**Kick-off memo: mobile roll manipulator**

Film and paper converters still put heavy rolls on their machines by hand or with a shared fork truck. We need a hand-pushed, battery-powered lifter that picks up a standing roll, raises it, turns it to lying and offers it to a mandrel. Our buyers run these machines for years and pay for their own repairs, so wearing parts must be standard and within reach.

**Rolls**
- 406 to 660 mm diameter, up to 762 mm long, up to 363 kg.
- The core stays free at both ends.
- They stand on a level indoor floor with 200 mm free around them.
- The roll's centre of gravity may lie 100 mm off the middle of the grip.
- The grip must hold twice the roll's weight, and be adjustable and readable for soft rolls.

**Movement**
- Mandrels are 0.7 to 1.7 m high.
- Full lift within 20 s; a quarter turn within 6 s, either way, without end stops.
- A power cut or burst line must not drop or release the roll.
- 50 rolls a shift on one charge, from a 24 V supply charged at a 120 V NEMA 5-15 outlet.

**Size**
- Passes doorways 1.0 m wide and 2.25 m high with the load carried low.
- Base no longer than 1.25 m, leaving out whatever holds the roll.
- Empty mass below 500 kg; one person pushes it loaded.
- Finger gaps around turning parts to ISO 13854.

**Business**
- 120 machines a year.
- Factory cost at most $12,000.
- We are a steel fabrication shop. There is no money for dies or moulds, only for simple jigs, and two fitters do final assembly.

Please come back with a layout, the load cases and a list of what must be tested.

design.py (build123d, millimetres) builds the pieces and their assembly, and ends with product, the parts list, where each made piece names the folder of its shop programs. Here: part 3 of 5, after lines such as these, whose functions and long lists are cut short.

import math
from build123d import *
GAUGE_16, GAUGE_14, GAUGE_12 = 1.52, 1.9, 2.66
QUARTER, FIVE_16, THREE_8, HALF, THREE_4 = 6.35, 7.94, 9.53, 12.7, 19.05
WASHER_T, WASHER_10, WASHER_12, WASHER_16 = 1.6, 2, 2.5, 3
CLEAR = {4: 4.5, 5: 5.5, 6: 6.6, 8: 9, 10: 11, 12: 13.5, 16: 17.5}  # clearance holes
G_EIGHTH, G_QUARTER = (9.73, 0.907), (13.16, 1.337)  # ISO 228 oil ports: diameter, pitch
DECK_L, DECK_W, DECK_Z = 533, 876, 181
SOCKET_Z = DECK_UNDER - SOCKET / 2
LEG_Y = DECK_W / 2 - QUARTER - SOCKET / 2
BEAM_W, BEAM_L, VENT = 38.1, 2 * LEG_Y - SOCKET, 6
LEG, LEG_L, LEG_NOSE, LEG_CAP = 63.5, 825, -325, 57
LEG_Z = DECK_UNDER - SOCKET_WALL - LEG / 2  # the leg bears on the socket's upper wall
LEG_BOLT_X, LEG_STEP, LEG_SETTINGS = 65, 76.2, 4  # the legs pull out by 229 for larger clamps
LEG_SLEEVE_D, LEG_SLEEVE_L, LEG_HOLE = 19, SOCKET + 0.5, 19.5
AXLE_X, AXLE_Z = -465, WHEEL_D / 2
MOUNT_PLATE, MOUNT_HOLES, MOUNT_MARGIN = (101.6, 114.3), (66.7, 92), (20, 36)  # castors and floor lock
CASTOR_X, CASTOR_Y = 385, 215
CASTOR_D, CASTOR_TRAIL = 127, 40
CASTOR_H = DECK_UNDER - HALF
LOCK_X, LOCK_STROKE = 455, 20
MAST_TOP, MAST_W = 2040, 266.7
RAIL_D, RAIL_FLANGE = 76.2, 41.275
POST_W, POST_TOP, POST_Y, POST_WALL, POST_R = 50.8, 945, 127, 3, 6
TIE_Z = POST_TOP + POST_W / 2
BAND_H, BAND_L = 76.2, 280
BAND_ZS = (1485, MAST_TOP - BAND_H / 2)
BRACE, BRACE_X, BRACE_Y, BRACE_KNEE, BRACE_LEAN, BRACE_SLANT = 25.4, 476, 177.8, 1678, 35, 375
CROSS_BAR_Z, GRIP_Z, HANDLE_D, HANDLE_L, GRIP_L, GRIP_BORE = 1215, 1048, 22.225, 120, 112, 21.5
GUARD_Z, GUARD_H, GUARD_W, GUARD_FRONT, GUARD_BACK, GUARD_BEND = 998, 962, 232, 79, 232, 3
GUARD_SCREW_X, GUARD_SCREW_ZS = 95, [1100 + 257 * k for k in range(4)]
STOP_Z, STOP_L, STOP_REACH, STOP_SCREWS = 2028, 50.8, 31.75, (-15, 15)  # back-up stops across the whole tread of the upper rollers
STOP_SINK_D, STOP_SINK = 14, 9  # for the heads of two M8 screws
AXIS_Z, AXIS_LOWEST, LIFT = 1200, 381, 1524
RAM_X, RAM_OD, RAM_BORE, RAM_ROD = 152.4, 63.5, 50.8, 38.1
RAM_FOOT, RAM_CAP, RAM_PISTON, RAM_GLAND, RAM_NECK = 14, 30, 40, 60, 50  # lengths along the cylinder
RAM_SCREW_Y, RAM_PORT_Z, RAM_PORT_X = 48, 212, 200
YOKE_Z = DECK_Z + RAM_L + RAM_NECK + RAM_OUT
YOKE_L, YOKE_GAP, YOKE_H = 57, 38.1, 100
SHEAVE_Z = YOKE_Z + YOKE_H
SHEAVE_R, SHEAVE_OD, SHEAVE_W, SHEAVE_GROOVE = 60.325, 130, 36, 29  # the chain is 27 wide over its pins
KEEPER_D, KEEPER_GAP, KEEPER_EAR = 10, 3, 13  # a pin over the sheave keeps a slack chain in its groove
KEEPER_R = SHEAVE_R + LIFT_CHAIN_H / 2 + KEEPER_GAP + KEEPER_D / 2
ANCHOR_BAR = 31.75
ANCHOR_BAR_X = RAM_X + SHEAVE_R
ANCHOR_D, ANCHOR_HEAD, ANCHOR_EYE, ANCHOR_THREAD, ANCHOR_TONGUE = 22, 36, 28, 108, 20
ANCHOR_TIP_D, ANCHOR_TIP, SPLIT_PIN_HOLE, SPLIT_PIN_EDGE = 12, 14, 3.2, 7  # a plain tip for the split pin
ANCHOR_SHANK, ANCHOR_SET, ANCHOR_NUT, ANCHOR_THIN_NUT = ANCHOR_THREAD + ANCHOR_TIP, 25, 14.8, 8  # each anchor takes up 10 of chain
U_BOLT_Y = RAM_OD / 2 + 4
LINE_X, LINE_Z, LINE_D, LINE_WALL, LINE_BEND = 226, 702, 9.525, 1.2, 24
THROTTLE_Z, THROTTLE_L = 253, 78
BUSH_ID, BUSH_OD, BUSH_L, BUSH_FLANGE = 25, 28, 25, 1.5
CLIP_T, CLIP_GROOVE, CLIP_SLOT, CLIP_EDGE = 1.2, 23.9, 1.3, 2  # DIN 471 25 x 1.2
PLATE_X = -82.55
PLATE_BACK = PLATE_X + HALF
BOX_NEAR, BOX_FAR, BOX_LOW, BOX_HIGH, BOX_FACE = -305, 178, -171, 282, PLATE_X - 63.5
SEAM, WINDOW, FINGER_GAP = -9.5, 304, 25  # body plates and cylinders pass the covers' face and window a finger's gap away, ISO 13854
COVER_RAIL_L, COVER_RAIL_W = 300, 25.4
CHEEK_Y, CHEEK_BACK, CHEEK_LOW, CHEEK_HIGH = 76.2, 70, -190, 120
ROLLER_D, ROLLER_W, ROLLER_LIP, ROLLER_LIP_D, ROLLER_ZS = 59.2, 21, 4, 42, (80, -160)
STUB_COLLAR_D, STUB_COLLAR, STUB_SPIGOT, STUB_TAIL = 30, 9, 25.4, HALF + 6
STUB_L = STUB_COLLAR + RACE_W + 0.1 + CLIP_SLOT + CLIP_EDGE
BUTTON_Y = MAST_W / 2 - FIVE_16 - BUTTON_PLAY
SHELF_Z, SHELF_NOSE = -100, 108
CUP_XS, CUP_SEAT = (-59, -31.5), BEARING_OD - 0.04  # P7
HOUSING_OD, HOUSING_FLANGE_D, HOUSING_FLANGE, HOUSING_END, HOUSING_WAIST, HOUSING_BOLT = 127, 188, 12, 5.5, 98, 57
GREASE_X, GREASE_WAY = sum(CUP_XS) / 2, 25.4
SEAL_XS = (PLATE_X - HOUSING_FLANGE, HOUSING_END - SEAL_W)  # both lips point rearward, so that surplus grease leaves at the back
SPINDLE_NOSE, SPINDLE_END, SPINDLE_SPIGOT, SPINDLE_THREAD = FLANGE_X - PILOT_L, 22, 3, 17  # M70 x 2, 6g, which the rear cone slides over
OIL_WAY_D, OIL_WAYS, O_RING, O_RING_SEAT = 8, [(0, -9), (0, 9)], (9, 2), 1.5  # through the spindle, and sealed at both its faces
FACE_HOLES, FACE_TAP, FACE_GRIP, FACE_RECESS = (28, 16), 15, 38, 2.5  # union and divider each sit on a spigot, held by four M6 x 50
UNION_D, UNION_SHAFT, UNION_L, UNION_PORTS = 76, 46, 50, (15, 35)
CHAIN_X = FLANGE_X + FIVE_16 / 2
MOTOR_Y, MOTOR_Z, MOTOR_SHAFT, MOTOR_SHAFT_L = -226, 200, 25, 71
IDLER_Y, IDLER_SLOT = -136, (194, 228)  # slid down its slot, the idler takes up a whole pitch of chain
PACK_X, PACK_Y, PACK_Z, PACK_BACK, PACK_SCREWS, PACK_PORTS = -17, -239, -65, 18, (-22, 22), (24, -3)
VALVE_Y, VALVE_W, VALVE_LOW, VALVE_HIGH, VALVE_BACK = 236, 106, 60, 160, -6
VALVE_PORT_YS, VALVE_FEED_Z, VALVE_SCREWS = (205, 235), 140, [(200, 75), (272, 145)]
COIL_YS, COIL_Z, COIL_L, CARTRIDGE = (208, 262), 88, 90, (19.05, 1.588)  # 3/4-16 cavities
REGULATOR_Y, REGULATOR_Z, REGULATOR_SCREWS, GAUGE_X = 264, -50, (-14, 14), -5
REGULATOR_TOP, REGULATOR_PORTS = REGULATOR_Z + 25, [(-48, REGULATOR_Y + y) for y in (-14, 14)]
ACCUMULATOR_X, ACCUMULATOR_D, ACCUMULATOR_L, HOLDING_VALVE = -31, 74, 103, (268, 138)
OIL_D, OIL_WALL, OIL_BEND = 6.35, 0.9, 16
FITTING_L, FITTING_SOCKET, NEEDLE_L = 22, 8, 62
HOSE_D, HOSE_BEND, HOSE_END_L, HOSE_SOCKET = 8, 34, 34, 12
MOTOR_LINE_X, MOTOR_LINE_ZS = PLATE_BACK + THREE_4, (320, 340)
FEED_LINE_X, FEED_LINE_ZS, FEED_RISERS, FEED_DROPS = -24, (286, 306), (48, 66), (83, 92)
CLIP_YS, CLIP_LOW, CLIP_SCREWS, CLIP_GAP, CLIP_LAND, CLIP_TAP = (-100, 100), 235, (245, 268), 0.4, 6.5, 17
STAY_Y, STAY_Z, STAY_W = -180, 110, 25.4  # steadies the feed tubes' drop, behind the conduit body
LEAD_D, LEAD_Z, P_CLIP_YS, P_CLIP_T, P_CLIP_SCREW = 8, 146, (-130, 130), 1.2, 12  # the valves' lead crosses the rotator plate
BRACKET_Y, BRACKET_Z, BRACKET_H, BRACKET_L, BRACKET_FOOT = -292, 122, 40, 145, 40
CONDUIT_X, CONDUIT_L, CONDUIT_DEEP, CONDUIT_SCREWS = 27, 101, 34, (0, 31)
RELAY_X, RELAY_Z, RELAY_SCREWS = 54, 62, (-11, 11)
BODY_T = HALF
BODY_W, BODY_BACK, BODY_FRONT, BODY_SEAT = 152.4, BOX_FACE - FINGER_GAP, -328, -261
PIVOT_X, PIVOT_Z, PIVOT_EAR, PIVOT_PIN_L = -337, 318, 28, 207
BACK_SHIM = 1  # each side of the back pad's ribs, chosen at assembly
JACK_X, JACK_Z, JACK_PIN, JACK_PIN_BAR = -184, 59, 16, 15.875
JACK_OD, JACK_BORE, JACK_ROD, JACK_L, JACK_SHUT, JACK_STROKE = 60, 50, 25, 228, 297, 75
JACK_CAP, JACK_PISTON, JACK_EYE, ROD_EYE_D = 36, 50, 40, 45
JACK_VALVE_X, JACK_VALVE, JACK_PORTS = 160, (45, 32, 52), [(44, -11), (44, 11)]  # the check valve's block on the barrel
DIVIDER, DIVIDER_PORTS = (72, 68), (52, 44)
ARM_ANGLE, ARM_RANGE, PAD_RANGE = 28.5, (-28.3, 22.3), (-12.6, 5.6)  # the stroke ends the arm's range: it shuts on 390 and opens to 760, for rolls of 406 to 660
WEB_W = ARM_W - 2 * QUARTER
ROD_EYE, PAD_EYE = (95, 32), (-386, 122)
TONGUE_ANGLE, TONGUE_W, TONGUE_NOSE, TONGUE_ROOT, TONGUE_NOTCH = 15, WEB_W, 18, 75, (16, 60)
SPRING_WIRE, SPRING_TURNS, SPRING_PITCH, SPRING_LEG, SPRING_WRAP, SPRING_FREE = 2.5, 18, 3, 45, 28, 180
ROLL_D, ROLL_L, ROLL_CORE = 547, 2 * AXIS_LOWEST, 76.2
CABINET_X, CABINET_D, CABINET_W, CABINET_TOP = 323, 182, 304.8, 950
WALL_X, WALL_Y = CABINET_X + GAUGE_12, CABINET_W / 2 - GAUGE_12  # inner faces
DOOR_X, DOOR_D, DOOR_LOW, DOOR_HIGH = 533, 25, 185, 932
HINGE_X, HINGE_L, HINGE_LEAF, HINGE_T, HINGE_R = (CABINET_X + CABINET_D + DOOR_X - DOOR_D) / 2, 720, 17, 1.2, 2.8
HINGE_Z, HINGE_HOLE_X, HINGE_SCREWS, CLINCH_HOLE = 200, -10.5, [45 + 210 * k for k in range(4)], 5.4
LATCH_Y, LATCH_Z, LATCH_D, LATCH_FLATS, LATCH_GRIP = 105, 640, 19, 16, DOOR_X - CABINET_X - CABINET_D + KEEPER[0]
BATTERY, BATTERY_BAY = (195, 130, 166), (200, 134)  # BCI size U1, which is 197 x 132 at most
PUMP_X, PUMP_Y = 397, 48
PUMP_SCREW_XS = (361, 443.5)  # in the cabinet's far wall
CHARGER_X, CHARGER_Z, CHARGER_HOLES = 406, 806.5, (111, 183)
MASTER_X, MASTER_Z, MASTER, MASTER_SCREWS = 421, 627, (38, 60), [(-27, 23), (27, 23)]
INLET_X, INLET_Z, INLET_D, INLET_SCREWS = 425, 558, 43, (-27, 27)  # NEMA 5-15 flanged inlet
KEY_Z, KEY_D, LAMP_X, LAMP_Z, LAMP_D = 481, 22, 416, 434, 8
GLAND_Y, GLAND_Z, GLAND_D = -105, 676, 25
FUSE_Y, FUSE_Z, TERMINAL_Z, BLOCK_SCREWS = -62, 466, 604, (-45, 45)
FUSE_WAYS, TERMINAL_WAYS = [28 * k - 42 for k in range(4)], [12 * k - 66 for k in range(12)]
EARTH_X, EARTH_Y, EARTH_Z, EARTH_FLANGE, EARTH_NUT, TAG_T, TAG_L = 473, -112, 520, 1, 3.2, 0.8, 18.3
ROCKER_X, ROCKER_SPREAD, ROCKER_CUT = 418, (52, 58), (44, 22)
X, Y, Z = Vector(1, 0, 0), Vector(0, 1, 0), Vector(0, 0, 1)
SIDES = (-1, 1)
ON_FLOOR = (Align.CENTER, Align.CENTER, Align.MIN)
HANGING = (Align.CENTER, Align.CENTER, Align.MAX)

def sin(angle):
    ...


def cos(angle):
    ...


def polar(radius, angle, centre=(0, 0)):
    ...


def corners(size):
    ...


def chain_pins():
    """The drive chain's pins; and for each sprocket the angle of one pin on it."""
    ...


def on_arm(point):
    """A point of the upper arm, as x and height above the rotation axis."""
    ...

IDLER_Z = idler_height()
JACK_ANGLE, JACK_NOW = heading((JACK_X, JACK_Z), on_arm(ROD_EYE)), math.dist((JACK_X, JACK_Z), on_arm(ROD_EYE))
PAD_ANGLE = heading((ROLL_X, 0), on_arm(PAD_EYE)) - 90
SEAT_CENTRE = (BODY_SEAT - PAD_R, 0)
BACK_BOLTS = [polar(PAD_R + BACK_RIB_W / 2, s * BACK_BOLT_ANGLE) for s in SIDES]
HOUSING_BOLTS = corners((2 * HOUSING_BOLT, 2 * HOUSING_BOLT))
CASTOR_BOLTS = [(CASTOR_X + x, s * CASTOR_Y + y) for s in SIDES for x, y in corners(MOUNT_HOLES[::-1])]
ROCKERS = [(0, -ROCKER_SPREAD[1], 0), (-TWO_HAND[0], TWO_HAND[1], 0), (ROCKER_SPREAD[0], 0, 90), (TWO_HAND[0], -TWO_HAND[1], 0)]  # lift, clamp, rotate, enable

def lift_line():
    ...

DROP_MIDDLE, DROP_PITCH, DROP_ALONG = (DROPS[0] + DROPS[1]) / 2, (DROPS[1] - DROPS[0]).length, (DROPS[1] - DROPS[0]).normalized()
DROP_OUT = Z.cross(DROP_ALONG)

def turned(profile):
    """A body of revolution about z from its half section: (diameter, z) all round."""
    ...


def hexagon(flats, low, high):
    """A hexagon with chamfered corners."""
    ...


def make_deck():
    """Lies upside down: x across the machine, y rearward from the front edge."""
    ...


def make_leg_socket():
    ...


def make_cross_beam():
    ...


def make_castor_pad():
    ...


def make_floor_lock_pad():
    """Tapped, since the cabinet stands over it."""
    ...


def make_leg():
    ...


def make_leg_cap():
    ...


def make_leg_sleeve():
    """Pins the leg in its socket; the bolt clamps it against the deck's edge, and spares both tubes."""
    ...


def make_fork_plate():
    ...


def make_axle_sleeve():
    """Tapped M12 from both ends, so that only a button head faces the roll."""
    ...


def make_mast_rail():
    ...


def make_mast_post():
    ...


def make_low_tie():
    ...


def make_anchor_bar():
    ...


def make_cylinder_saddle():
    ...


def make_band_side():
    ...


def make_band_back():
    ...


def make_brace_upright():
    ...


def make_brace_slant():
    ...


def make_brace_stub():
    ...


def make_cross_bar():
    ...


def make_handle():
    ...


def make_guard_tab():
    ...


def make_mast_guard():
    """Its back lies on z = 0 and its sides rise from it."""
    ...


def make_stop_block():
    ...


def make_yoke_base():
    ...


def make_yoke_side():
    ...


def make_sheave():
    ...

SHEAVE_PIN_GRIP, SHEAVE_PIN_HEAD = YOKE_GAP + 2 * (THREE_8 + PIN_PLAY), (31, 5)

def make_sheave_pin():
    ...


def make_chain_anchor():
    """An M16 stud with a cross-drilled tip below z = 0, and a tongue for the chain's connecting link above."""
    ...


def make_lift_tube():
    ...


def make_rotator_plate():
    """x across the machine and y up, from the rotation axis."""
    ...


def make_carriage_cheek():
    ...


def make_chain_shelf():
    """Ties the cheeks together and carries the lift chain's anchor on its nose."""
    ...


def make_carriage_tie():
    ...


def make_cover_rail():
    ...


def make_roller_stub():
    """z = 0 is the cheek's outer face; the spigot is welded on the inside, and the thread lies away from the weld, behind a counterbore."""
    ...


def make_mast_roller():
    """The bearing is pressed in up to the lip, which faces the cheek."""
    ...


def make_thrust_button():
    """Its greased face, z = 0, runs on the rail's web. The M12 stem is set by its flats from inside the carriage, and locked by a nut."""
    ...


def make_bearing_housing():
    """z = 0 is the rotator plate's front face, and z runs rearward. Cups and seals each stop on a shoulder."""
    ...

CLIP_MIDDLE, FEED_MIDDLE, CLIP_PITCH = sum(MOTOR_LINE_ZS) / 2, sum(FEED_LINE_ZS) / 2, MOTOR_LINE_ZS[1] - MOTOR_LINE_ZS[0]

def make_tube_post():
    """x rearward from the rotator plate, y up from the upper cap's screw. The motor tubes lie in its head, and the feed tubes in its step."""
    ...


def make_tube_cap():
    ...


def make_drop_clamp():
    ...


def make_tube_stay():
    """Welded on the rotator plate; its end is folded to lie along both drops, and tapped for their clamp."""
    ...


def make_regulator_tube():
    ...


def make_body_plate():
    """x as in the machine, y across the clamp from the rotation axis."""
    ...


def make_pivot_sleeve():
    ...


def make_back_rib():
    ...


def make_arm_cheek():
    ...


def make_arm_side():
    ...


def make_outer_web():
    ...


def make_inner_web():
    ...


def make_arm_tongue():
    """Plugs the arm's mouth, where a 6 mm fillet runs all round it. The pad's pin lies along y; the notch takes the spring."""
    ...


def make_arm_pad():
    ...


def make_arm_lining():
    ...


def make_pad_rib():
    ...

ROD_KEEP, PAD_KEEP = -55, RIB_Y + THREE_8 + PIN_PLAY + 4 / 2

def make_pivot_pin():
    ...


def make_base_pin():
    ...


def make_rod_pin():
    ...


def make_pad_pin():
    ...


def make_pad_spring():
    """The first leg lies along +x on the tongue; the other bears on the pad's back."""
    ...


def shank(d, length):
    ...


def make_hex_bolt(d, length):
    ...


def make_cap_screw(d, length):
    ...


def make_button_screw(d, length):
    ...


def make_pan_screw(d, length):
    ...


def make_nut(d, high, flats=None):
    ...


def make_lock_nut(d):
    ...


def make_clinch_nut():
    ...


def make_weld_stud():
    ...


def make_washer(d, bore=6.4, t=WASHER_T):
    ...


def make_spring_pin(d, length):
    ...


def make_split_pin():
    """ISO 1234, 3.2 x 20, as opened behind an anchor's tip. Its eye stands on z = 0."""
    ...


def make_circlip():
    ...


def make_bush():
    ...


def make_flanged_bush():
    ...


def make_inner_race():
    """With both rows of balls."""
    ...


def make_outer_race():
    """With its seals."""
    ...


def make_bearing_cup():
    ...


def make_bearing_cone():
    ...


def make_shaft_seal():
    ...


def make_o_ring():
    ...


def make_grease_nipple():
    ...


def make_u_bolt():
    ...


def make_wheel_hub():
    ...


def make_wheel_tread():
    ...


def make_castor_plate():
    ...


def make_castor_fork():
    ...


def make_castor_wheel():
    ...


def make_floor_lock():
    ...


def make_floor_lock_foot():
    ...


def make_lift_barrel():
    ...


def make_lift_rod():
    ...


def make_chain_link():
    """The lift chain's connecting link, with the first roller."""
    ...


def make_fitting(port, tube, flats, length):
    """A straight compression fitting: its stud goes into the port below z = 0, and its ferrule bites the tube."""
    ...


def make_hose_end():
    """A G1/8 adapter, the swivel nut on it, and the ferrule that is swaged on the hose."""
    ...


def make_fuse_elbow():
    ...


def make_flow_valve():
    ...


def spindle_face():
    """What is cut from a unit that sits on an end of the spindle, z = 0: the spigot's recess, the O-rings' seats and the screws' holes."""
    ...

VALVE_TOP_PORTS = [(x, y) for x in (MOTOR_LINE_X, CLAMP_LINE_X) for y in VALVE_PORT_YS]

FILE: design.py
def make_valve_block():
    """In the carriage's own coordinates."""
    with BuildPart() as block:
        with Locations((PLATE_BACK, VALVE_Y, VALVE_LOW)):
            Box(VALVE_BACK - PLATE_BACK, VALVE_W, VALVE_HIGH - VALVE_LOW, align=(Align.MIN, Align.CENTER, Align.MIN))
        chamfer(block.edges(), 1)
        with Locations(*[(x, y, VALVE_HIGH) for x, y in VALVE_TOP_PORTS], *[Plane.YZ.offset(VALVE_BACK) * Pos(y, VALVE_FEED_Z) for y in VALVE_PORT_YS]):
            Hole(G_EIGHTH[0] / 2, 9)
            Hole(2, 25)
        with Locations(*[Plane(origin=(x, y, VALVE_LOW), z_dir=-Z) for x, y in REGULATOR_PORTS]):
            Hole(G_EIGHTH[0] / 2, 9)
            Hole(2, 25)
        with Locations(*[Plane(origin=(PLATE_BACK, y, z), z_dir=-X) for y, z in VALVE_SCREWS]):
            Hole(8 / 2, 16)
        with Locations(*[Plane.YZ.offset(VALVE_BACK) * Pos(y, COIL_Z) for y in COIL_YS]):
            Hole(CARTRIDGE[0] / 2, 34)
        with Locations(Plane.YZ.offset(VALVE_BACK) * Pos(*HOLDING_VALVE)):  # pilot-operated check valve
            add(hexagon(22, 0, 12))
    return block.part


def make_solenoid_valve():
    with BuildPart() as coils:
        add(turned([(0, -32), (13, -32), (13, -12), (CARTRIDGE[0], -12), (CARTRIDGE[0], 0), (40, 0), (40, 39), (34, 40), (40, 41), (40, COIL_L - 12), (36, COIL_L - 10), (12, COIL_L - 10), (12, COIL_L), (0, COIL_L)]))
        add(hexagon(22, COIL_L - 10, COIL_L - 3))
    return coils.part


def make_regulator():
    with BuildPart() as regulator:
        Box(90, 50, 50, align=(Align.MIN, Align.CENTER, Align.CENTER))
        with Locations(Plane.YZ.offset(90)):
            add(hexagon(27, 0, 14))
            add(turned([(0, 14), (24, 14), (24, 48), (38, 48), (38, 54), (30, 54), (30, 57), (42, 57), (42, 68), (0, 68)]))
            for d, low, high, count in ((38, 48, 54, 36), (42, 57, 68, 40)):  # knurls of lock ring and knob
                with Locations((0, 0, low)), PolarLocations(d / 2, count):
                    Box(1, 1, high - low, rotation=(0, 0, 45), align=ON_FLOOR, mode=Mode.SUBTRACT)
        with Locations(*[Plane(origin=(x, 25, z), z_dir=Y) for x, z in ((80, 16), (34, -16))]):  # the body's screws
            add(make_pan_screw(6, 2))
        with Locations((GAUGE_X - PLATE_BACK, 0, 25)):
            Hole(G_QUARTER[0] / 2, 12)
        with Locations(Plane.XZ.offset(25) * Pos(ACCUMULATOR_X - PLATE_BACK, 0)):
            Hole(G_QUARTER[0] / 2, 12)
        with Locations(*[(x - PLATE_BACK, y - REGULATOR_Y, 25) for x, y in REGULATOR_PORTS]):
            Hole(G_EIGHTH[0] / 2, 9)
            Hole(2, 18)
        with Locations(*[Plane(origin=(0, y, 0), z_dir=-X) for y in REGULATOR_SCREWS]):
            Hole(6 / 2, 15)
    return regulator.part


def make_gauge():
    dial = Plane.YZ.offset(18) * Pos(0, 45)
    with BuildPart() as gauge:
        add(shank(G_QUARTER[0], 10))
        add(hexagon(14, 0, 16))
        with Locations(Plane.YZ * Pos(0, 45)):
            add(turned([(0, -10), (58, -10), (62, -7), (62, 14), (68, 14), (68, 20), (60, 21), (60, 18), (0, 18)]))
        with Locations((3, 0, 45)):  # filling plug
            Cylinder(7, 33, align=ON_FLOOR)
        with BuildSketch(dial):  # a tick each 10 bar, and a long one each 50
            for count, length in ((26, 3), (6, 6)):
                with PolarLocations(27, count, start_angle=-45, angular_range=270, endpoint=True):
                    Rectangle(length, 0.6, align=(Align.MAX, Align.CENTER))
        extrude(amount=-0.3, mode=Mode.SUBTRACT)
        with BuildSketch(dial * Rot(0, 0, 225 - 270 * 140 / 250)):  # pointer
            Polygon((-8, -1.5), (23, -0.3), (23, 0.3), (-8, 1.5), align=None)
            Circle(3)
        extrude(amount=1.5)
    return gauge.part


def make_accumulator():
    with BuildPart() as vessel:
        with Locations((0, 0, 12)):
            Cylinder(ACCUMULATOR_D / 2, ACCUMULATOR_L - 22, align=ON_FLOOR)
        fillet(vessel.edges().filter_by(GeomType.CIRCLE), 25)
        add(shank(G_QUARTER[0], 10))
        add(hexagon(19, 0, 12))
        Cylinder(9, ACCUMULATOR_L, align=ON_FLOOR)  # gas valve
    return vessel.part


def make_flow_divider():
    """Sits on the spindle's nose, z = 0; two hoses for each cylinder leave its front."""
    with BuildPart() as divider:
        with Locations((0, 0, -FACE_RECESS)):
            Box(*DIVIDER, FACE_RECESS + FACE_GRIP, align=ON_FLOOR)
        chamfer(divider.edges(), 1)
        add(spindle_face(), mode=Mode.SUBTRACT)
        with Locations(*OIL_WAYS):
            Cylinder(2.5, FACE_GRIP / 2, align=ON_FLOOR, mode=Mode.SUBTRACT)
        with Locations(*[(x, y, FACE_GRIP) for x, y in corners(DIVIDER_PORTS)]):
            Hole(G_EIGHTH[0] / 2, 9)
            Hole(2, 20)
    return divider.part


def make_jack_barrel():
    """Its pin lies along z, and the rod leaves along +x. A steel pipe runs from the valve block to the cap end."""
    gland, pipe = JACK_CAP + JACK_PISTON + JACK_STROKE, (30, 21)
    with BuildPart() as barrel:
        Cylinder(JACK_EYE / 2, BODY_W - 2 * BODY_T - 1)
        with Locations(Plane.YZ):
            add(turned([(0, 8), (JACK_EYE - 2, 8), (JACK_OD, 24), (JACK_OD, JACK_L - 2), (JACK_OD - 4, JACK_L), (JACK_ROD + 0.1, JACK_L), (JACK_ROD + 0.1, gland),
                        (JACK_BORE, gland), (JACK_BORE, JACK_CAP), (0, JACK_CAP)]))
        Hole(JACK_PIN / 2)
        with Locations((JACK_VALVE_X, JACK_BORE / 2 + 1)):
            Box(*JACK_VALVE, align=(Align.MIN, Align.MIN, Align.CENTER))
        with Locations(Plane.YZ.offset(JACK_VALVE_X) * Pos(*pipe)):
            Cylinder(4, JACK_VALVE_X - JACK_CAP, align=HANGING)
        with Locations(Plane(origin=(JACK_CAP, *pipe), z_dir=(0, *pipe))):
            Cylinder(7, 18)
        with Locations(*[Plane(origin=(JACK_VALVE_X, y, z), z_dir=-X) for y, z in JACK_PORTS]):
            Hole(G_EIGHTH[0] / 2, 9)
            Hole(2, 20)
    return barrel.part


def make_jack_rod():
    piston = JACK_CAP - JACK_SHUT
    with BuildPart() as rod:
        Cylinder(ROD_EYE_D / 2, WEB_W - 2)
        with Locations(Plane.YZ):
            add(turned([(0, piston), (JACK_BORE - 0.1, piston), (JACK_BORE - 0.1, piston + JACK_PISTON), (JACK_ROD, piston + JACK_PISTON), (JACK_ROD, -9), (0, -9)]))
        Hole(JACK_PIN / 2)
        with Locations(Plane.YZ * Pos(0, ROD_KEEP)):
            Cylinder(4 / 2, ROD_EYE_D + 2, mode=Mode.SUBTRACT)
    return rod.part


# ================================================================ Bought units: electrics and fittings
def make_battery():
    with BuildPart() as battery:
        Box(*BATTERY, align=ON_FLOOR)
        fillet(battery.edges(), 4)
        with Locations((-75, 0, BATTERY[2]), (75, 0, BATTERY[2])):
            Cylinder(8, 10, align=ON_FLOOR)
    return battery.part


def make_charger():
    with BuildPart() as charger:
        with Locations((0, 0, 8)):
            Box(CHARGER_HOLES[0] + 22, CHARGER_HOLES[1] + 22, 40, align=ON_FLOOR)
        with Locations(*corners(CHARGER_HOLES)):  # feet hold it off the louvres
            Cylinder(8, 8, align=ON_FLOOR)
        with Locations((0, 0, 48)):
            with GridLocations(12, 0, 10, 1):
                Box(3, CHARGER_HOLES[1], 12, align=ON_FLOOR)
        with Locations(*corners(CHARGER_HOLES)):
            Cylinder(5 / 2, 10, align=ON_FLOOR, mode=Mode.SUBTRACT)
    return charger.part


def make_master_switch():
    """z = 0 is the wall's inner face."""
    with BuildPart() as switch:
        Box(68, MASTER[1] + 4, 8, align=HANGING)
        Box(MASTER[0] + 4, MASTER[1], 44, align=HANGING)
        with Locations((0, -15, -44), (0, 15, -44)):
            Cylinder(4, 14, align=HANGING)
        with Locations(*MASTER_SCREWS):
            Hole(4 / 2, 8)
    return switch.part


def make_master_paddle():
    with BuildPart() as paddle:
        Box(*MASTER, 10, align=ON_FLOOR)
        fillet(paddle.edges().group_by(Axis.Z)[-1], 2)
    return paddle.part


def make_inlet():
    with BuildPart() as inlet:
        add(turned([(0, -42), (INLET_D, -42), (INLET_D, 0), (66, 0), (66, 2), (64, 3), (39, 3), (39, -20), (0, -20)]))
        with Locations(*[(0, z, 3) for z in INLET_SCREWS]):
            Hole(CLEAR[4] / 2, 3)
        with Locations((-6.35, 4, -20), (6.35, 4, -20)):
            Box(1.5, 6.35, 16, align=ON_FLOOR)
        with Locations((0, -8, -20)):
            Cylinder(2.4, 19, align=ON_FLOOR)
    return inlet.part


def make_key_switch():
    with BuildPart() as switch:
        add(turned([(0, -38), (KEY_D - 2, -38), (KEY_D - 2, -14), (KEY_D, -14), (KEY_D, 0), (30, 0), (30, 7), (26, 10), (15, 10), (15, 8), (0, 8)]))
        with Locations((0, 0, 8)):
            Box(2, 9, 12, mode=Mode.SUBTRACT)
    return switch.part


def make_lamp():
    with BuildPart() as lamp:
        add(turned([(0, -18), (LAMP_D - 0.8, -18), (LAMP_D, -17.6), (LAMP_D, 0), (10, 0), (10, 1), (9, 1.5), (5, 1.5), (3, 2.5), (0, 2.5)]))
    return lamp.part


def terminal_block(ways, high):
    with BuildPart() as block:
        Box(36, 2 * ways[-1] + 24, high, align=ON_FLOOR)
        with Locations(*[(s * 10, y, high) for s in SIDES for y in ways]):
            Cylinder(3.5, 6, align=ON_FLOOR)
        with Locations(*[(0, y) for y in BLOCK_SCREWS]):
            Cylinder(5 / 2, 10, align=ON_FLOOR, mode=Mode.SUBTRACT)
    return block.part


def make_fuse_block():
    return terminal_block(FUSE_WAYS, 30)


def make_terminal_strip():
    return terminal_block(TERMINAL_WAYS, 16)


def make_ring_terminal():
    """For an M4 stud; its wire leaves along +x."""
    with BuildPart() as tag:
        with BuildSketch():
            Circle(8.5 / 2)
            Rectangle(8.5, 3.4, align=(Align.MIN, Align.CENTER))
            Circle(4.3 / 2, mode=Mode.SUBTRACT)
        extrude(amount=TAG_T)
        with Locations(Plane.YZ.offset(TAG_L) * Pos(0, 2)):
            Cylinder(4.9 / 2, 10.5, align=HANGING)
    return tag.part

def make_p_clip():
    """The lead runs along y, and the screw is toward +x."""
    with BuildPart() as clip:
        with BuildSketch(Plane.XZ):
            Rectangle(P_CLIP_SCREW + 5, 2 * P_CLIP_T, align=Align.MIN)
            with Locations((0, LEAD_D / 2 + P_CLIP_T)):
                Circle(LEAD_D / 2 + P_CLIP_T)
                Circle(LEAD_D / 2, mode=Mode.SUBTRACT)
        extrude(amount=5, both=True)
        with Locations((P_CLIP_SCREW, 0)):
            Hole(4.4 / 2)
    return clip.part


def make_rocker_frame():
    with BuildPart() as frame:
        Box(ROCKER_CUT[0] + 8, ROCKER_CUT[1] + 7, 2.5, align=ON_FLOOR)
        chamfer(frame.edges().group_by(Axis.Z)[-1], 1.5)
        Box(ROCKER_CUT[0] - 0.2, ROCKER_CUT[1] - 0.2, 26, align=HANGING)
        with BuildSketch(Plane.XZ):  # two springy barbs
            for s in SIDES:
                edge = s * (ROCKER_CUT[0] / 2 - 0.1)
                Polygon(*[(edge, -GAUGE_12 - 0.05), (edge + s * 0.6, -GAUGE_12 - 0.05), (edge, -9)][::-s], align=None)
        extrude(amount=5, both=True)
        with Locations(*[(s * (ROCKER_CUT[0] / 2 - 2), 0, -0.5) for s in SIDES]):
            Box(1.6, ROCKER_CUT[1], 17, align=HANGING, mode=Mode.SUBTRACT)
        with Locations((0, 0, 2.5)):
            Box(36, 19, 6, align=HANGING, mode=Mode.SUBTRACT)
    return frame.part


def make_rocker():
    with BuildPart() as rocker:
        with BuildSketch(Plane.XZ):
            Polygon((-17.8, -3.5), (17.8, -3.5), (17.8, 9), (0, 5.5), (-17.8, 9), align=None)
        extrude(amount=9.4, both=True)
        with Locations(*[(s * x, 0, 5.5 + 3.5 * x / 17.8) for s in SIDES for x in (11, 13.5, 16)]):  # ribs
            Cylinder(0.5, 16, rotation=(90, 0, 0))
    return rocker.part


def make_gland():
    with BuildPart() as gland:
        add(shank(GLAND_D, 10))
        add(hexagon(30, 0, 7))
        add(turned([(0, 7), (26, 7), (26, 24), (28, 26), (27, 31), (20, 36), (0, 36)]))
        add(hexagon(30, 13, 26))
        Hole(7.5)
    return gland.part


CONDUIT_END, CONDUIT_DROP, SPLICE = CONDUIT_L / 2 + 14, -12, (56, 12, 20)


def make_conduit_body():
    """Its back lies on z = 0; hubs open to the rear, to the front and downward."""
    middle = CONDUIT_DEEP / 2 + 1
    with BuildPart() as conduit:
        with BuildSketch():
            SlotOverall(CONDUIT_L, BRACKET_H)
        extrude(amount=CONDUIT_DEEP)
        with BuildSketch(Plane.XY.offset(CONDUIT_DEEP)):
            SlotOverall(CONDUIT_L - 28, BRACKET_H - 18)
        extrude(amount=2.5)
        with Locations(*[(s * (CONDUIT_L / 2 - 8), 0, CONDUIT_DEEP) for s in SIDES]):  # the cover's screws
            add(make_pan_screw(4, 2))
        hubs = [(Plane(origin=(CONDUIT_END, 0, middle), z_dir=X), 32, GLAND_D), (Plane(origin=(-CONDUIT_END + 4, 0, middle), z_dir=-X), 22, LEAD_D + 0.4), (Plane(origin=(CONDUIT_DROP, -34, middle), z_dir=-Y), 22, 15)]
        for plane, d, _ in hubs:
            with Locations(plane):
                Cylinder(d / 2, 24, align=HANGING)
        with BuildSketch(Plane.XY.offset(8)):
            SlotOverall(CONDUIT_L - 8, BRACKET_H - 8)
        extrude(amount=CONDUIT_DEEP - 11, mode=Mode.SUBTRACT)
        for plane, _, bore in hubs:
            with Locations(plane):
                Hole(bore / 2, 26)
        with Locations((0, SPLICE[1] / 2, 8)):  # terminal block
            Box(*SPLICE, align=ON_FLOOR)
        with Locations(*[(x, 0) for x in CONDUIT_SCREWS]):
            Cylinder(5 / 2, 7, align=ON_FLOOR, mode=Mode.SUBTRACT)
    return conduit.part


def make_contactor():
    with BuildPart() as relay:
        Box(34, 22, 10, align=ON_FLOOR)
        with Locations(Plane.YZ * Pos(0, 24)):
            add(turned([(0, -31), (8, -31), (8, -24), (28, -24), (36, -18), (36, 18), (28, 24), (8, 24), (8, 31), (0, 31)]))
        with Locations(*[Plane(origin=(x, 16, 24), z_dir=Y) for x in (-10, 0)]):  # coil terminals
            Cylinder(2, 7, align=ON_FLOOR)
        with Locations(*[(x, 0) for x in RELAY_SCREWS]):
            Cylinder(5 / 2, 7, align=ON_FLOOR, mode=Mode.SUBTRACT)
    return relay.part


def hinge_leaf(side):
    """The pin is z; the leaf's back lies on the plane y = HINGE_R."""
    knuckles = 12
    step = HINGE_L / knuckles
    with BuildPart() as leaf:
        with Locations((side * (HINGE_R + 0.2 + HINGE_LEAF) / 2, HINGE_R - HINGE_T / 2)):
            Box(HINGE_LEAF - HINGE_R - 0.2, HINGE_T, HINGE_L, align=ON_FLOOR)
        with Locations(*[(0, 0, k * step + (side > 0) * step / 2 + 0.1) for k in range(knuckles)]):
            Cylinder(HINGE_R, step / 2 - 0.2, align=ON_FLOOR)
            with Locations((side * 2, HINGE_R - HINGE_T / 2)):
                Box(4, HINGE_T, step / 2 - 0.2, align=ON_FLOOR)
        Cylinder(1.6 + 0.05 * (side > 0), HINGE_L, align=ON_FLOOR, mode=Mode.SUBTRACT if side > 0 else Mode.ADD)
        if side < 0:
            with Locations(*[Plane.XZ * Pos(HINGE_HOLE_X, z) for z in HINGE_SCREWS]):
                Hole(CLEAR[4] / 2)
    return leaf.part


def make_hinge_fixed_leaf():
    return hinge_leaf(-1)


def make_hinge_moving_leaf():
    return hinge_leaf(1)


def make_latch_barrel():
    with BuildPart() as barrel:
        Cylinder(LATCH_D / 2, LATCH_GRIP - 0.2, align=HANGING)
        Box(2 * LATCH_D, LATCH_FLATS, 2 * LATCH_GRIP, mode=Mode.INTERSECT)
        Cylinder(13, 3, align=ON_FLOOR)
        Hole(6.05)
    return barrel.part


def make_latch_knob():
    with BuildPart() as knob:
        add(turned([(0, -LATCH_GRIP), (12, -LATCH_GRIP), (12, 3.1), (20, 3.1), (18, 8), (0, 8)]))
        Box(8, 8, LATCH_GRIP + 2, align=HANGING)
        with Locations((0, 0, 5)):
            Box(7, 36, 12, align=ON_FLOOR)
        with Locations((0, 0, -LATCH_GRIP - 2)):
            Cylinder(5 / 2, 11, align=ON_FLOOR, mode=Mode.SUBTRACT)
    return knob.part


def make_latch_cam():
    with BuildPart() as cam:
        with BuildSketch():
            with Locations((13.5, 0)):
                SlotOverall(43, 16)
            Rectangle(8, 8, mode=Mode.SUBTRACT)
        extrude(amount=-2)
    return cam.part


def make_grip():
    with BuildPart() as grip:
        add(turned([(GRIP_BORE, 0), (36, 0), (36, 5), (30, 8), (33, GRIP_L / 2), (31, GRIP_L - 6), (24, GRIP_L), (0, GRIP_L), (0, GRIP_L - 4), (GRIP_BORE, GRIP_L - 4)]))
    return grip.part


def make_roll():
    with BuildPart() as roll:
        Cylinder(ROLL_D / 2, ROLL_L)
        Hole(ROLL_CORE / 2)
    return roll.part


# ================================================================ Places
def at(x, y, z, up=Z, x_dir=None):
    return Location(Plane(origin=(x, y, z), x_dir=x_dir or (Y if abs(up.X) > 0.99 else X), z_dir=up))


def on(x, y, z, up=Z, x_dir=None):
    """A place on the carriage."""
    return at(x, y, AXIS_Z + z, up, x_dir)


def pair(gap, t):
    """Where two side-view plates start, with this gap between them."""
    return (-gap / 2, gap / 2 + t)


SLANT, SLANT_OUT = Vector(sin(BRACE_LEAN), 0, -cos(BRACE_LEAN)), Vector(cos(BRACE_LEAN), 0, sin(BRACE_LEAN))
BRACE_TOP = Vector(BRACE_X, 0, BRACE_KNEE) - SLANT * BRACE_SLANT
CASTORS, FLOOR_LOCK = [at(CASTOR_X, s * CASTOR_Y, CASTOR_H, Z, Y) for s in SIDES], at(LOCK_X, 0, CASTOR_H)
CASTOR_AXLE_X = CASTOR_X + CASTOR_TRAIL
ANCHORS = [(RAM_X + SHEAVE_R, TIE_Z + POST_W / 2, POST_W), (RAM_X - SHEAVE_R, AXIS_Z + SHELF_Z + THREE_4, THREE_4)]  # x, top face, thickness
STUBS = [on(RAIL_D / 2, s * (CHEEK_Y + HALF), z, s * Y) for s in SIDES for z in ROLLER_ZS]
SHEAVE_PIN = at(RAM_X, -SHEAVE_PIN_GRIP / 2, SHEAVE_Z, Y)
MOTOR = on(PLATE_BACK, MOTOR_Y, MOTOR_Z, X)
_, IDLER_PHASE, MOTOR_PHASE = chain_pins()[1]
MOTOR_TURN = MOTOR * Rot(0, 0, MOTOR_PHASE)
PINION = MOTOR_TURN * Pos(0, 0, CHAIN_X - PLATE_BACK) * Rot(180, 0, 0)
IDLER = on(CHAIN_X, IDLER_Y, IDLER_Z, X)
PACK, PUMP = on(PACK_X, PACK_Y, PACK_Z), at(PUMP_X, PUMP_Y, LINE_Z)
CONDUIT = on(CONDUIT_X, BRACKET_Y, BRACKET_Z, -Y)
CONDUIT_Y = BRACKET_Y - CONDUIT_DEEP / 2 - 1
FITTINGS = [*[on(x, y, VALVE_HIGH) for x, y in VALVE_TOP_PORTS[:2]], *[on(VALVE_BACK, y, VALVE_FEED_Z, X) for y in VALVE_PORT_YS],
            *[on(PACK_BACK, PACK_Y + y, PACK_Z, X) for y in PACK_PORTS], *[on(x, y, z, way) for z, way in ((VALVE_LOW, -Z), (REGULATOR_TOP, Z)) for x, y in REGULATOR_PORTS]]
SUPPLY_ENDS = [*[on(x, y, VALVE_HIGH) for x, y in VALVE_TOP_PORTS[2:]], *[on(SPINDLE_END + x, 0, UNION_D / 2 - 3) for x in UNION_PORTS]]  # valve block, then union
CAPS = [on(x, y, z, -Y) for x, z in ((MOTOR_LINE_X, CLIP_MIDDLE), (FEED_LINE_X, FEED_MIDDLE)) for y in CLIP_YS]  # motor tubes, then feed tubes
DROP_CLAMPS = [on(DROP_MIDDLE.X, DROP_MIDDLE.Y, STAY_Z, Z, s * DROP_OUT) for s in SIDES]
*CAP_SEATS, DROP_SEAT = [place * at(THREE_8, 0, 0, X) for place in CAPS + DROP_CLAMPS[1:]]
POST_SEATS = [on(MOTOR_LINE_X, y, z, X) for y in CLIP_YS for z in CLIP_SCREWS]
HALVES = [Pos(0, 0, AXIS_Z) * Rot(turn, 0, 0) * Location(Plane.XZ) for turn in (0, 180)]  # upper, lower
ARMS = [half * Location((PIVOT_X, PIVOT_Z), ARM_ANGLE) for half in HALVES]
TONGUES = [arm * Location(PAD_EYE, TONGUE_ANGLE) for arm in ARMS]
PADS = [half * Location(on_arm(PAD_EYE), PAD_ANGLE) for half in HALVES]
JACKS = [half * Location((JACK_X, JACK_Z), JACK_ANGLE) for half in HALVES]
RODS = [jack * Pos(JACK_NOW, 0, 0) for jack in JACKS]
NOSE, TAIL = on(SPINDLE_NOSE, 0, 0, -X), on(SPINDLE_END, 0, 0, X)
DIVIDER_ENDS = [half * at(SPINDLE_NOSE - FACE_GRIP, DIVIDER_PORTS[1] / 2, s * DIVIDER_PORTS[0] / 2, -X) for half in HALVES for s in SIDES]
JACK_ENDS = [jack * at(JACK_VALVE_X, y, z, -X) for jack in JACKS for y, z in JACK_PORTS]
SPRING_DROP = Pos(0, 0, -SPRING_PITCH * SPRING_TURNS / 2)
ACROSS = Rot(0, 90, 0)
LATCH = at(DOOR_X, LATCH_Y, LATCH_Z, X)
HINGE = at(HINGE_X, -CABINET_W / 2 - HINGE_R, HINGE_Z)
ROCKER_PLACES = [Location((ROCKER_X + x, y, CABINET_TOP), angle) for x, y, angle in ROCKERS]
OUTSIDE_Y = -CABINET_W / 2
CASTOR_SEATS = [at(x, y, CASTOR_H - QUARTER, -Z) for x, y in CASTOR_BOLTS + [(LOCK_X + u, v) for u, v in corners(MOUNT_HOLES)]]  # castors, then floor lock
AXLE_SEATS = [at(AXLE_X, s * (LEG_Y + way * (LEG / 2 + QUARTER)), AXLE_Z, s * way * Y) for way in (1, -1) for s in SIDES]  # outside, then inside
BACK_PAD_SEATS = [on(SEAT_CENTRE[0] + x, s * BODY_W / 2, z, s * Y) for s in SIDES for x, z in BACK_BOLTS]
PUMP_SEATS = [at(x, CABINET_W / 2, LINE_Z, Y) for x in PUMP_SCREW_XS]
ANCHOR_SEATS = [place for x, z, t in ANCHORS for place in (at(x, 0, z, Z, Y), at(x, 0, z - t, -Z, Y))]  # above and below each anchor's hole
STOPS = [at(RAIL_D / 2, s * (MAST_W / 2 - FIVE_16), STOP_Z, -s * Y) for s in SIDES]
P_CLIPS = [on(PLATE_BACK, y, LEAD_Z, X, Z) for y in P_CLIP_YS]
EARTHS = [at(EARTH_X, -WALL_Y, EARTH_Z, Y, Z), at(DOOR_X - GAUGE_14, EARTH_Y, EARTH_Z, -X, -Z)]  # cabinet, door
TAG_Z = EARTH_FLANGE + EARTH_NUT
TAGS = [EARTHS[0] * Pos(0, 0, TAG_Z), EARTHS[0] * Location((0, 0, TAG_Z + TAG_T), 180), EARTHS[1] * Pos(0, 0, TAG_Z)]  # mains earth, and both ends of the door's strap


# ================================================================ Words for the product
ORANGE, BLACK = "#e8920a paint", "black paint"
MILD, STRONG, SHEET, STAINLESS = "mild steel S235", "structural steel S355", "steel DC01", "stainless steel 304"
CARBON, ALLOY, SPRING_STEEL, BRONZE, ACETAL, RUBBER = "steel C45", "alloy steel 42CrMo4", "spring steel", "phosphor bronze", "acetal (POM)", "rubber"
COARSE = {4: 0.7, 5: 0.8, 6: 1, 8: 1.25, 10: 1.5, 12: 1.75, 16: 2}


def made(material, finish, *names, **more):
    return {name: {"folder": name.lower().replace(" ", "_"), "material": material, "finish": finish, **more} for name in names}


def standard(size, *names):
    return {name: {"bought": size} for name in names}


def unit(title, material, *parts):
    """A bought unit: its material, or one for each part; each part has its name, finish and grams, then its threads."""
    materials = [material] * len(parts) if isinstance(material, str) else material
    return {name: {"bought": title, "material": stuff, "finish": finish, "grams": grams, **({"threads": threads} if threads else {})} for stuff, (name, finish, grams, *threads) in zip(materials, parts)}


def thread(size, start, way, depth, male=False):
    d, pitch = size if isinstance(size, tuple) else (size, COARSE[size])
    return {"male": male, "d": d, "pitch": pitch, "from": list(start), "to": list(Vector(start) + way * depth)}


def stud(size, length):
    return thread(size, (0, 0, 0), -Z, length, True)


def some(name, *numbers):
    return [f"{name}-{k}" for k in numbers]


def every(name, count):
    return some(name, *range(1, count + 1))


def joined(how, first, *others):
    return [[other, first, how] for other in others]


def point(place, *local):
    return list((place * Pos(*local or (0, 0, 0))).position)


def direction(place, way):
    return list(Vector(point(place, *way)) - place.position)


def joint(name, kind, parent, place, axis, **more):
    return {"name": name, "type": kind, "on": parent, "moves": name, "at": list(place), "axis": list(axis), **more}


def put(way, travel, *copies):
    return {"put": list(copies), "from": list(way), "travel": travel}


def first(*copies):
    return {"put": list(copies)}


def opened(*copies):
    return {"put": list(copies), "in_place": "opened"}


def by_path(path, *copies):
    return {"put": list(copies), "path": [list(move) for move in path]}


def from_sides(travel, near, far):
    return [put(-Y, travel, *near), put(Y, travel, *far)]


def group(name, *steps):
    return {"group": name, "steps": list(steps)}


def route(body, *points, lift=0):
    """Points of a cable on one body, each with the cable's direction there."""
    points = [Vector(p) + lift * Z for p in points]
    return [[body, list(p), list((b - a).normalized())] for a, p, b in zip(points[:1] + points, points, points[1:] + points[-1:])]


def hose_route(body, points, lift=0):
    """A hose on one body: straight between its corners, and round each at its bend radius."""
    way = FilletPolyline(*[Vector(p) + lift * Z for p in points], radius=HOSE_BEND)
    places = [(way @ 0, way % 0)] + [(edge @ share, edge % share) for edge in way.wire().order_edges() for share in (0.5, 1)]
    return [[body, list(place), list(along)] for place, along in places]


def cable(d, colour, *routes):
    return {"d": d, "finish": colour, "through": sum(routes, [])}


def coiled_cable():
    """The coils ride with the frame, the ram and the carriage, a third each."""
    hang, radius, turns = Spline((268, -142, 666), (236, -200, 640), (188, -234, 684), (168, -250, 900), (148, -268, 1236)), 24, 27
    points = [point(hang.location_at(k / (4 * turns), frame_method=FrameMethod.CORRECTED), *polar(radius, 90 * k), 0) for k in range(4 * turns + 1)]
    lead_in = [(WALL_X + 22, FUSE_Y - 10, TERMINAL_Z + 48), (376, -82, 656), (372, GLAND_Y, GLAND_Z - 4), (WALL_X + 12, GLAND_Y, GLAND_Z), (CABINET_X - 40, GLAND_Y, GLAND_Z)]
    lead_out = [(176, -262, AXIS_Z + 78), (166, -300, AXIS_Z + 112), (CONDUIT_X + CONDUIT_END + 40, CONDUIT_Y, AXIS_Z + BRACKET_Z), (CONDUIT_X + SPLICE[0] / 2, CONDUIT_Y, AXIS_Z + BRACKET_Z + 2)]
    through = route("frame", *lead_in, *points, *lead_out)
    return [["frame" if place[2] < 830 else "ram" if place[2] < 1040 else "lift", place, way] for _, place, way in through]


if __name__ == "__main__":
    socket, beam, pad, leg, fork, sleeve = make_leg_socket(), make_cross_beam(), make_castor_pad(), make_leg(), make_fork_plate(), make_axle_sleeve()
    hub, tread, castor_plate, castor_fork, castor_wheel = make_wheel_hub(), make_wheel_tread(), make_castor_plate(), make_castor_fork(), make_castor_wheel()
    rail, post, tie, band_side, band_back, tab, stop_block = make_mast_rail(), make_mast_post(), make_low_tie(), make_band_side(), make_band_back(), make_guard_tab(), make_stop_block()
    upright, slant, brace_stub, handle, grip = make_brace_upright(), make_brace_slant(), make_brace_stub(), make_handle(), make_grip()
    yoke_side, anchor, link, leg_cap, circlip, washer = make_yoke_side(), make_chain_anchor(), make_chain_link(), make_leg_cap(), make_circlip(), make_washer(25)
    cheek, cover_rail, stub, roller, button = make_carriage_cheek(), make_cover_rail(), make_roller_stub(), make_mast_roller(), make_thrust_button()
    cup, cone, seal, coils, tube_post, tube_cap = make_bearing_cup(), make_bearing_cone(), make_shaft_seal(), make_solenoid_valve(), make_tube_post(), make_tube_cap()
    fitting, needle, line_fitting = make_fitting(G_EIGHTH, OIL_D, 14, FITTING_L), make_fitting(G_EIGHTH, OIL_D, 14, NEEDLE_L), make_fitting(G_QUARTER, LINE_D, 19, FITTING_L + 6)
    body_plate, pivot_sleeve, flanged_bush, back_rib = make_body_plate(), make_pivot_sleeve(), make_flanged_bush(), make_back_rib()
    arm_cheek, arm_side, outer_web, inner_web, tongue = make_arm_cheek(), make_arm_side(), make_outer_web(), make_inner_web(), make_arm_tongue()
    arm_pad, lining, rib, spring, barrel, rod = make_arm_pad(), make_arm_lining(), make_pad_rib(), make_pad_spring(), make_jack_barrel(), make_jack_rod()
    pivot_pin, base_pin, rod_pin, pad_pin, big_keeper, keeper = make_pivot_pin(), make_base_pin(), make_rod_pin(), make_pad_pin(), make_spring_pin(6, 40), make_spring_pin(4, 26)
    battery, rocker_frame, rocker, gland, clamp_washer, short_tube = make_battery(), make_rocker_frame(), make_rocker(), make_gland(), make_washer(18), make_regulator_tube()
    leg_sleeve, p_clip, tag, earth_stud, clinch_nut = make_leg_sleeve(), make_p_clip(), make_ring_terminal(), make_weld_stud(), make_clinch_nut()
    washer_10, washer_12, shim = make_washer(20, 10.5, WASHER_10), make_washer(24, 13, WASHER_12), make_washer(16, 10.1, BACK_SHIM)
    inner_race, outer_race, o_ring, hose_end, rod_keeper = make_inner_race(), make_outer_race(), make_o_ring(), make_hose_end(), make_spring_pin(4, ROD_EYE_D)
    button_10x40, button_12x30, thin_nut_12 = make_button_screw(10, 40), make_button_screw(12, 30), make_nut(12, 6)
    hex_10x20, hex_10x30, hex_10x40, hex_12x30, hex_12x100 = [make_hex_bolt(*size) for size in ((10, 20), (10, 30), (10, 40), (12, 30), (12, 100))]
    washer_16, thin_nut_16, split_pin, drop_clamp = make_washer(30, 17, WASHER_16), make_nut(16, ANCHOR_THIN_NUT), make_split_pin(), make_drop_clamp()
    cap = {size: make_cap_screw(*size) for size in ((6, 10), (6, 12), (6, 20), (6, 25), (6, 30), (6, 50), (8, 25), (8, 30), (10, 25), (12, 25), (12, 40))}
    pan_head = {size: make_pan_screw(*size) for size in ((4, 6), (4, 8), (4, 10), (4, 12), (5, 8), (6, 10))}
    nut_4, nut_16, lock_4, lock_8, lock_10, lock_12 = make_nut(4, EARTH_NUT), make_nut(16, ANCHOR_NUT), make_lock_nut(4), make_lock_nut(8), make_lock_nut(10), make_lock_nut(12)

    assembly = Compound(children=[
        at(0, 0, DECK_Z, -Z, Y) * make_deck(),  # Deck-1
        *[at(0, s * LEG_Y, SOCKET_Z, X) * socket for s in SIDES],  # Leg socket
        *[at(x, -BEAM_L / 2, SOCKET_Z, Y, -X) * beam for x in (BEAM_W / 2, RAM_X)],  # Cross beam
        *[place * pad for place in CASTORS],  # Castor pad
        FLOOR_LOCK * make_floor_lock_pad(),  # Floor lock pad-1
        *[at(LEG_NOSE, s * LEG_Y, LEG_Z, X) * leg for s in SIDES],  # Leg
        *[at(LEG_NOSE, s * LEG_Y, LEG_Z, -X) * leg_cap for s in SIDES],  # Leg cap
        *[at(AXLE_X, s * LEG_Y + y, AXLE_Z, -Y) * fork for s in SIDES for y in pair(LEG, QUARTER)],  # Fork plate
        *[at(AXLE_X, s * LEG_Y - LEG / 2, AXLE_Z, Y) * sleeve for s in SIDES],  # Axle sleeve
        *[at(AXLE_X, s * LEG_Y, AXLE_Z, Y) * hub for s in SIDES],  # Wheel hub
        *[at(AXLE_X, s * LEG_Y, AXLE_Z, Y) * tread for s in SIDES],  # Wheel tread
        *[place * washer_12 for place in AXLE_SEATS[:2]],  # Axle washer
        *[place * Pos(0, 0, WASHER_12) * hex_12x30 for place in AXLE_SEATS[:2]],  # Axle bolt
        *[place * button_12x30 for place in AXLE_SEATS[2:]],  # Axle screw
        *[at(LEG_BOLT_X, s * (DECK_W / 2 - QUARTER), SOCKET_Z, -s * Y) * leg_sleeve for s in SIDES],  # Leg sleeve
        *[at(LEG_BOLT_X, s * DECK_W / 2, SOCKET_Z, s * Y) * hex_12x100 for s in SIDES],  # Leg bolt
        *[at(LEG_BOLT_X, s * (DECK_W / 2 - QUARTER - LEG_SLEEVE_L), SOCKET_Z, -s * Y, Z) * lock_12 for s in SIDES],  # Leg nut
        *[place * castor_plate for place in CASTORS],  # Castor plate
        *[at(CASTOR_X, s * CASTOR_Y, CASTOR_H) * castor_fork for s in SIDES],  # Castor fork
        *[at(CASTOR_AXLE_X, s * CASTOR_Y, CASTOR_D / 2, Y) * castor_wheel for s in SIDES],  # Castor wheel
        FLOOR_LOCK * make_floor_lock(),  # Floor lock-1
        FLOOR_LOCK * make_floor_lock_foot(),  # Floor lock foot-1
        *[place * washer_10 for place in CASTOR_SEATS],  # Castor washer
        *[at(x, y, DECK_Z) * button_10x40 for x, y in CASTOR_BOLTS],  # Castor bolt
        *[place * Pos(0, 0, WASHER_10) * lock_10 for place in CASTOR_SEATS[:8]],  # Castor nut
        *[place * Pos(0, 0, WASHER_10) * hex_10x20 for place in CASTOR_SEATS[8:]],  # Floor lock bolt

        *[at(RAIL_D / 2, s * MAST_W / 2, DECK_Z, Z, -s * X) * rail for s in SIDES],  # Mast rail
        *[at(1.5 * RAIL_D, s * POST_Y, DECK_Z) * post for s in SIDES],  # Mast post
        *[at(RAIL_D, s * POST_Y, TIE_Z, X) * tie for s in SIDES],  # Low tie
        at(ANCHOR_BAR_X, 0, TIE_Z) * make_anchor_bar(),  # Anchor bar-1
        at((RAM_X + RAM_OD / 2 + ANCHOR_BAR_X - ANCHOR_BAR / 2) / 2, 0, TIE_Z - 20, Z, Y) * make_cylinder_saddle(),  # Cylinder saddle-1
        *[at(0, s * (MAST_W + HALF) / 2, z, X) * band_side for z in BAND_ZS for s in SIDES],  # Band side
        *[at(BAND_L - HALF / 2, -MAST_W / 2, z, Y) * band_back for z in BAND_ZS],  # Band back
        *[at(BRACE_X, s * BRACE_Y, DECK_Z) * upright for s in SIDES],  # Brace upright
        *[at(*(BRACE_TOP + SLANT * BRACE / 2 + s * BRACE_Y * Y), SLANT, SLANT_OUT) * slant for s in SIDES],  # Brace slant
        *[at(*(BRACE_TOP + s * (MAST_W / 2 + HALF) * Y), s * Y, SLANT_OUT) * brace_stub for s in SIDES],  # Brace stub
        at(BRACE_X, BRACE / 2 - BRACE_Y, CROSS_BAR_Z, Y) * make_cross_bar(),  # Cross bar-1
        *[at(BRACE_X, s * (BRACE_Y + BRACE / 2), GRIP_Z, s * Y) * handle for s in SIDES],  # Handle
        *[at(BRACE_X, s * (BRACE_Y + BRACE / 2 + HANDLE_L + 4 - GRIP_L), GRIP_Z, s * Y) * grip for s in SIDES],  # Grip
        *[at(RAIL_D, s * (GUARD_W / 2 - GAUGE_16 - QUARTER / 2), z, X, Z) * tab for s in SIDES for z in GUARD_SCREW_ZS],  # Guard tab
        at(GUARD_BACK, 0, GUARD_Z, -X, -Y) * make_mast_guard(),  # Mast guard-1
        *[at(GUARD_SCREW_X, s * GUARD_W / 2, z, s * Y) * washer for s in SIDES for z in GUARD_SCREW_ZS],  # Guard washer
        *[at(GUARD_SCREW_X, s * (GUARD_W / 2 + WASHER_T), z, s * Y) * pan_head[6, 10] for s in SIDES for z in GUARD_SCREW_ZS],  # Guard screw
        *[place * stop_block for place in STOPS],  # Stop block
        *[place * Pos(x, 0, STOP_REACH - STOP_SINK) * cap[8, 30] for place in STOPS for x in STOP_SCREWS],  # Stop screw

        at(RAM_X, 0, DECK_Z) * make_lift_barrel(),  # Lift cylinder-1
        at(RAM_X, 0, YOKE_Z) * make_lift_rod(),  # Lift rod-1
        *[at(RAM_X, s * RAM_SCREW_Y, DECK_Z + RAM_FOOT) * cap[6, 20] for s in SIDES],  # Cylinder screw
        at(RAM_X, 0, TIE_Z) * make_u_bolt(),  # U bolt-1
        *[at(ANCHOR_BAR_X + ANCHOR_BAR / 2, s * U_BOLT_Y, TIE_Z, X) * lock_8 for s in SIDES],  # U bolt nut
        at(RAM_X, 0, YOKE_Z) * make_yoke_base(),  # Yoke base-1
        *[at(RAM_X, y, SHEAVE_Z, -Y) * yoke_side for y in pair(YOKE_GAP, THREE_8)],  # Yoke side
        at(RAM_X, 0, YOKE_Z + THREE_4) * cap[12, 40],  # Yoke screw-1
        at(RAM_X, -SHEAVE_W / 2, SHEAVE_Z, Y) * make_sheave(),  # Sheave-1
        SHEAVE_PIN * make_sheave_pin(),  # Sheave pin-1
        at(RAM_X, 0, SHEAVE_Z + KEEPER_R, Y) * make_spring_pin(KEEPER_D, 60),  # Chain keeper-1
        at(RAM_X, -BUSH_L / 2, SHEAVE_Z, Y) * make_bush(),  # Bush-1
        *[place * Pos(0, 0, STUB_L - CLIP_EDGE - CLIP_T - 0.05) * circlip for place in STUBS],  # Circlip
        SHEAVE_PIN * Pos(0, 0, SHEAVE_PIN_GRIP + 0.05) * circlip,  # Circlip-5
        *[at(x, 0, z + ANCHOR_SET) * anchor for x, z, _ in ANCHORS],  # Chain anchor
        *[place * washer_16 for place in ANCHOR_SEATS],  # Anchor washer
        *[place * Pos(0, 0, WASHER_16) * nut_16 for place in ANCHOR_SEATS[1::2]],  # Anchor nut
        *[place * Pos(0, 0, WASHER_16 + ANCHOR_NUT * (k % 2)) * thin_nut_16 for k, place in enumerate(ANCHOR_SEATS)],  # Anchor lock nut

        *[at(x, -ANCHOR_TIP_D / 2, z + ANCHOR_SET - ANCHOR_SHANK + SPLIT_PIN_EDGE, -Y) * split_pin for x, z, _ in ANCHORS],  # Anchor split pin
        *[at(x, 0, z + ANCHOR_SET + ANCHOR_EYE) * link for x, z, _ in ANCHORS],  # Lift chain link
        at(RAM_PORT_X, 0, RAM_PORT_Z) * make_fuse_elbow(),  # Velocity fuse-1
        at(LINE_X, 0, THROTTLE_Z) * make_flow_valve(),  # Flow valve-1
        *[place * line_fitting for place in (at(LINE_X, 0, THROTTLE_Z + THROTTLE_L), at(WALL_X, 0, LINE_Z, -X))],  # Lift fitting
        at(*lift_line()[0]) * make_lift_tube(),  # Lift tube-1

        on(PLATE_X, 0, 0, X) * make_rotator_plate(),  # Rotator plate-1
        *[on(0, y, 0, -Y) * cheek for y in pair(2 * CHEEK_Y, HALF)],  # Carriage cheek
        on(0, 0, SHELF_Z) * make_chain_shelf(),  # Chain shelf-1
        on(PLATE_BACK + BAND_H / 2, -CHEEK_Y, CHEEK_HIGH - HALF, Y, Z) * make_carriage_tie(),  # Carriage tie-1
        *[on(PLATE_X - COVER_RAIL_W / 2, y, SEAM) * cover_rail for y in (BOX_NEAR + GAUGE_14 + QUARTER / 2, BOX_FAR - GAUGE_14 - QUARTER / 2)],  # Cover rail
        on(0, 0, STAY_Z) * make_tube_stay(),  # Tube stay-1
        *[place * stub for place in STUBS],  # Roller stub
        *[place * Pos(0, 0, STUB_COLLAR - ROLLER_LIP) * roller for place in STUBS],  # Mast roller
        *[place * Pos(0, 0, STUB_COLLAR) * inner_race for place in STUBS],  # Roller inner race
        *[place * Pos(0, 0, STUB_COLLAR) * outer_race for place in STUBS],  # Roller outer race
        *[on(RAIL_D / 2, s * BUTTON_Y, z, -s * Y) * button for s in SIDES for z in ROLLER_ZS],  # Thrust button
        *[place * at(0, 0, -STUB_TAIL, -Z) * thin_nut_12 for place in STUBS],  # Button nut
        on(PLATE_X, 0, 0, X) * make_bearing_housing(),  # Bearing housing-1
        *[on(PLATE_BACK, y, z, X) * cap[12, 25] for y, z in HOUSING_BOLTS],  # Housing screw
        on(GREASE_X, 0, HOUSING_OD / 2) * make_grease_nipple(),  # Grease nipple-1
        *[on(x, 0, 0, s * X) * cup for x, s in zip(CUP_XS, SIDES)],  # Bearing cup
        *[on(x, 0, 0, s * X) * cone for x, s in zip(CUP_XS, SIDES)],  # Bearing cone
        *[on(x, 0, 0, X) * seal for x in SEAL_XS],  # Shaft seal
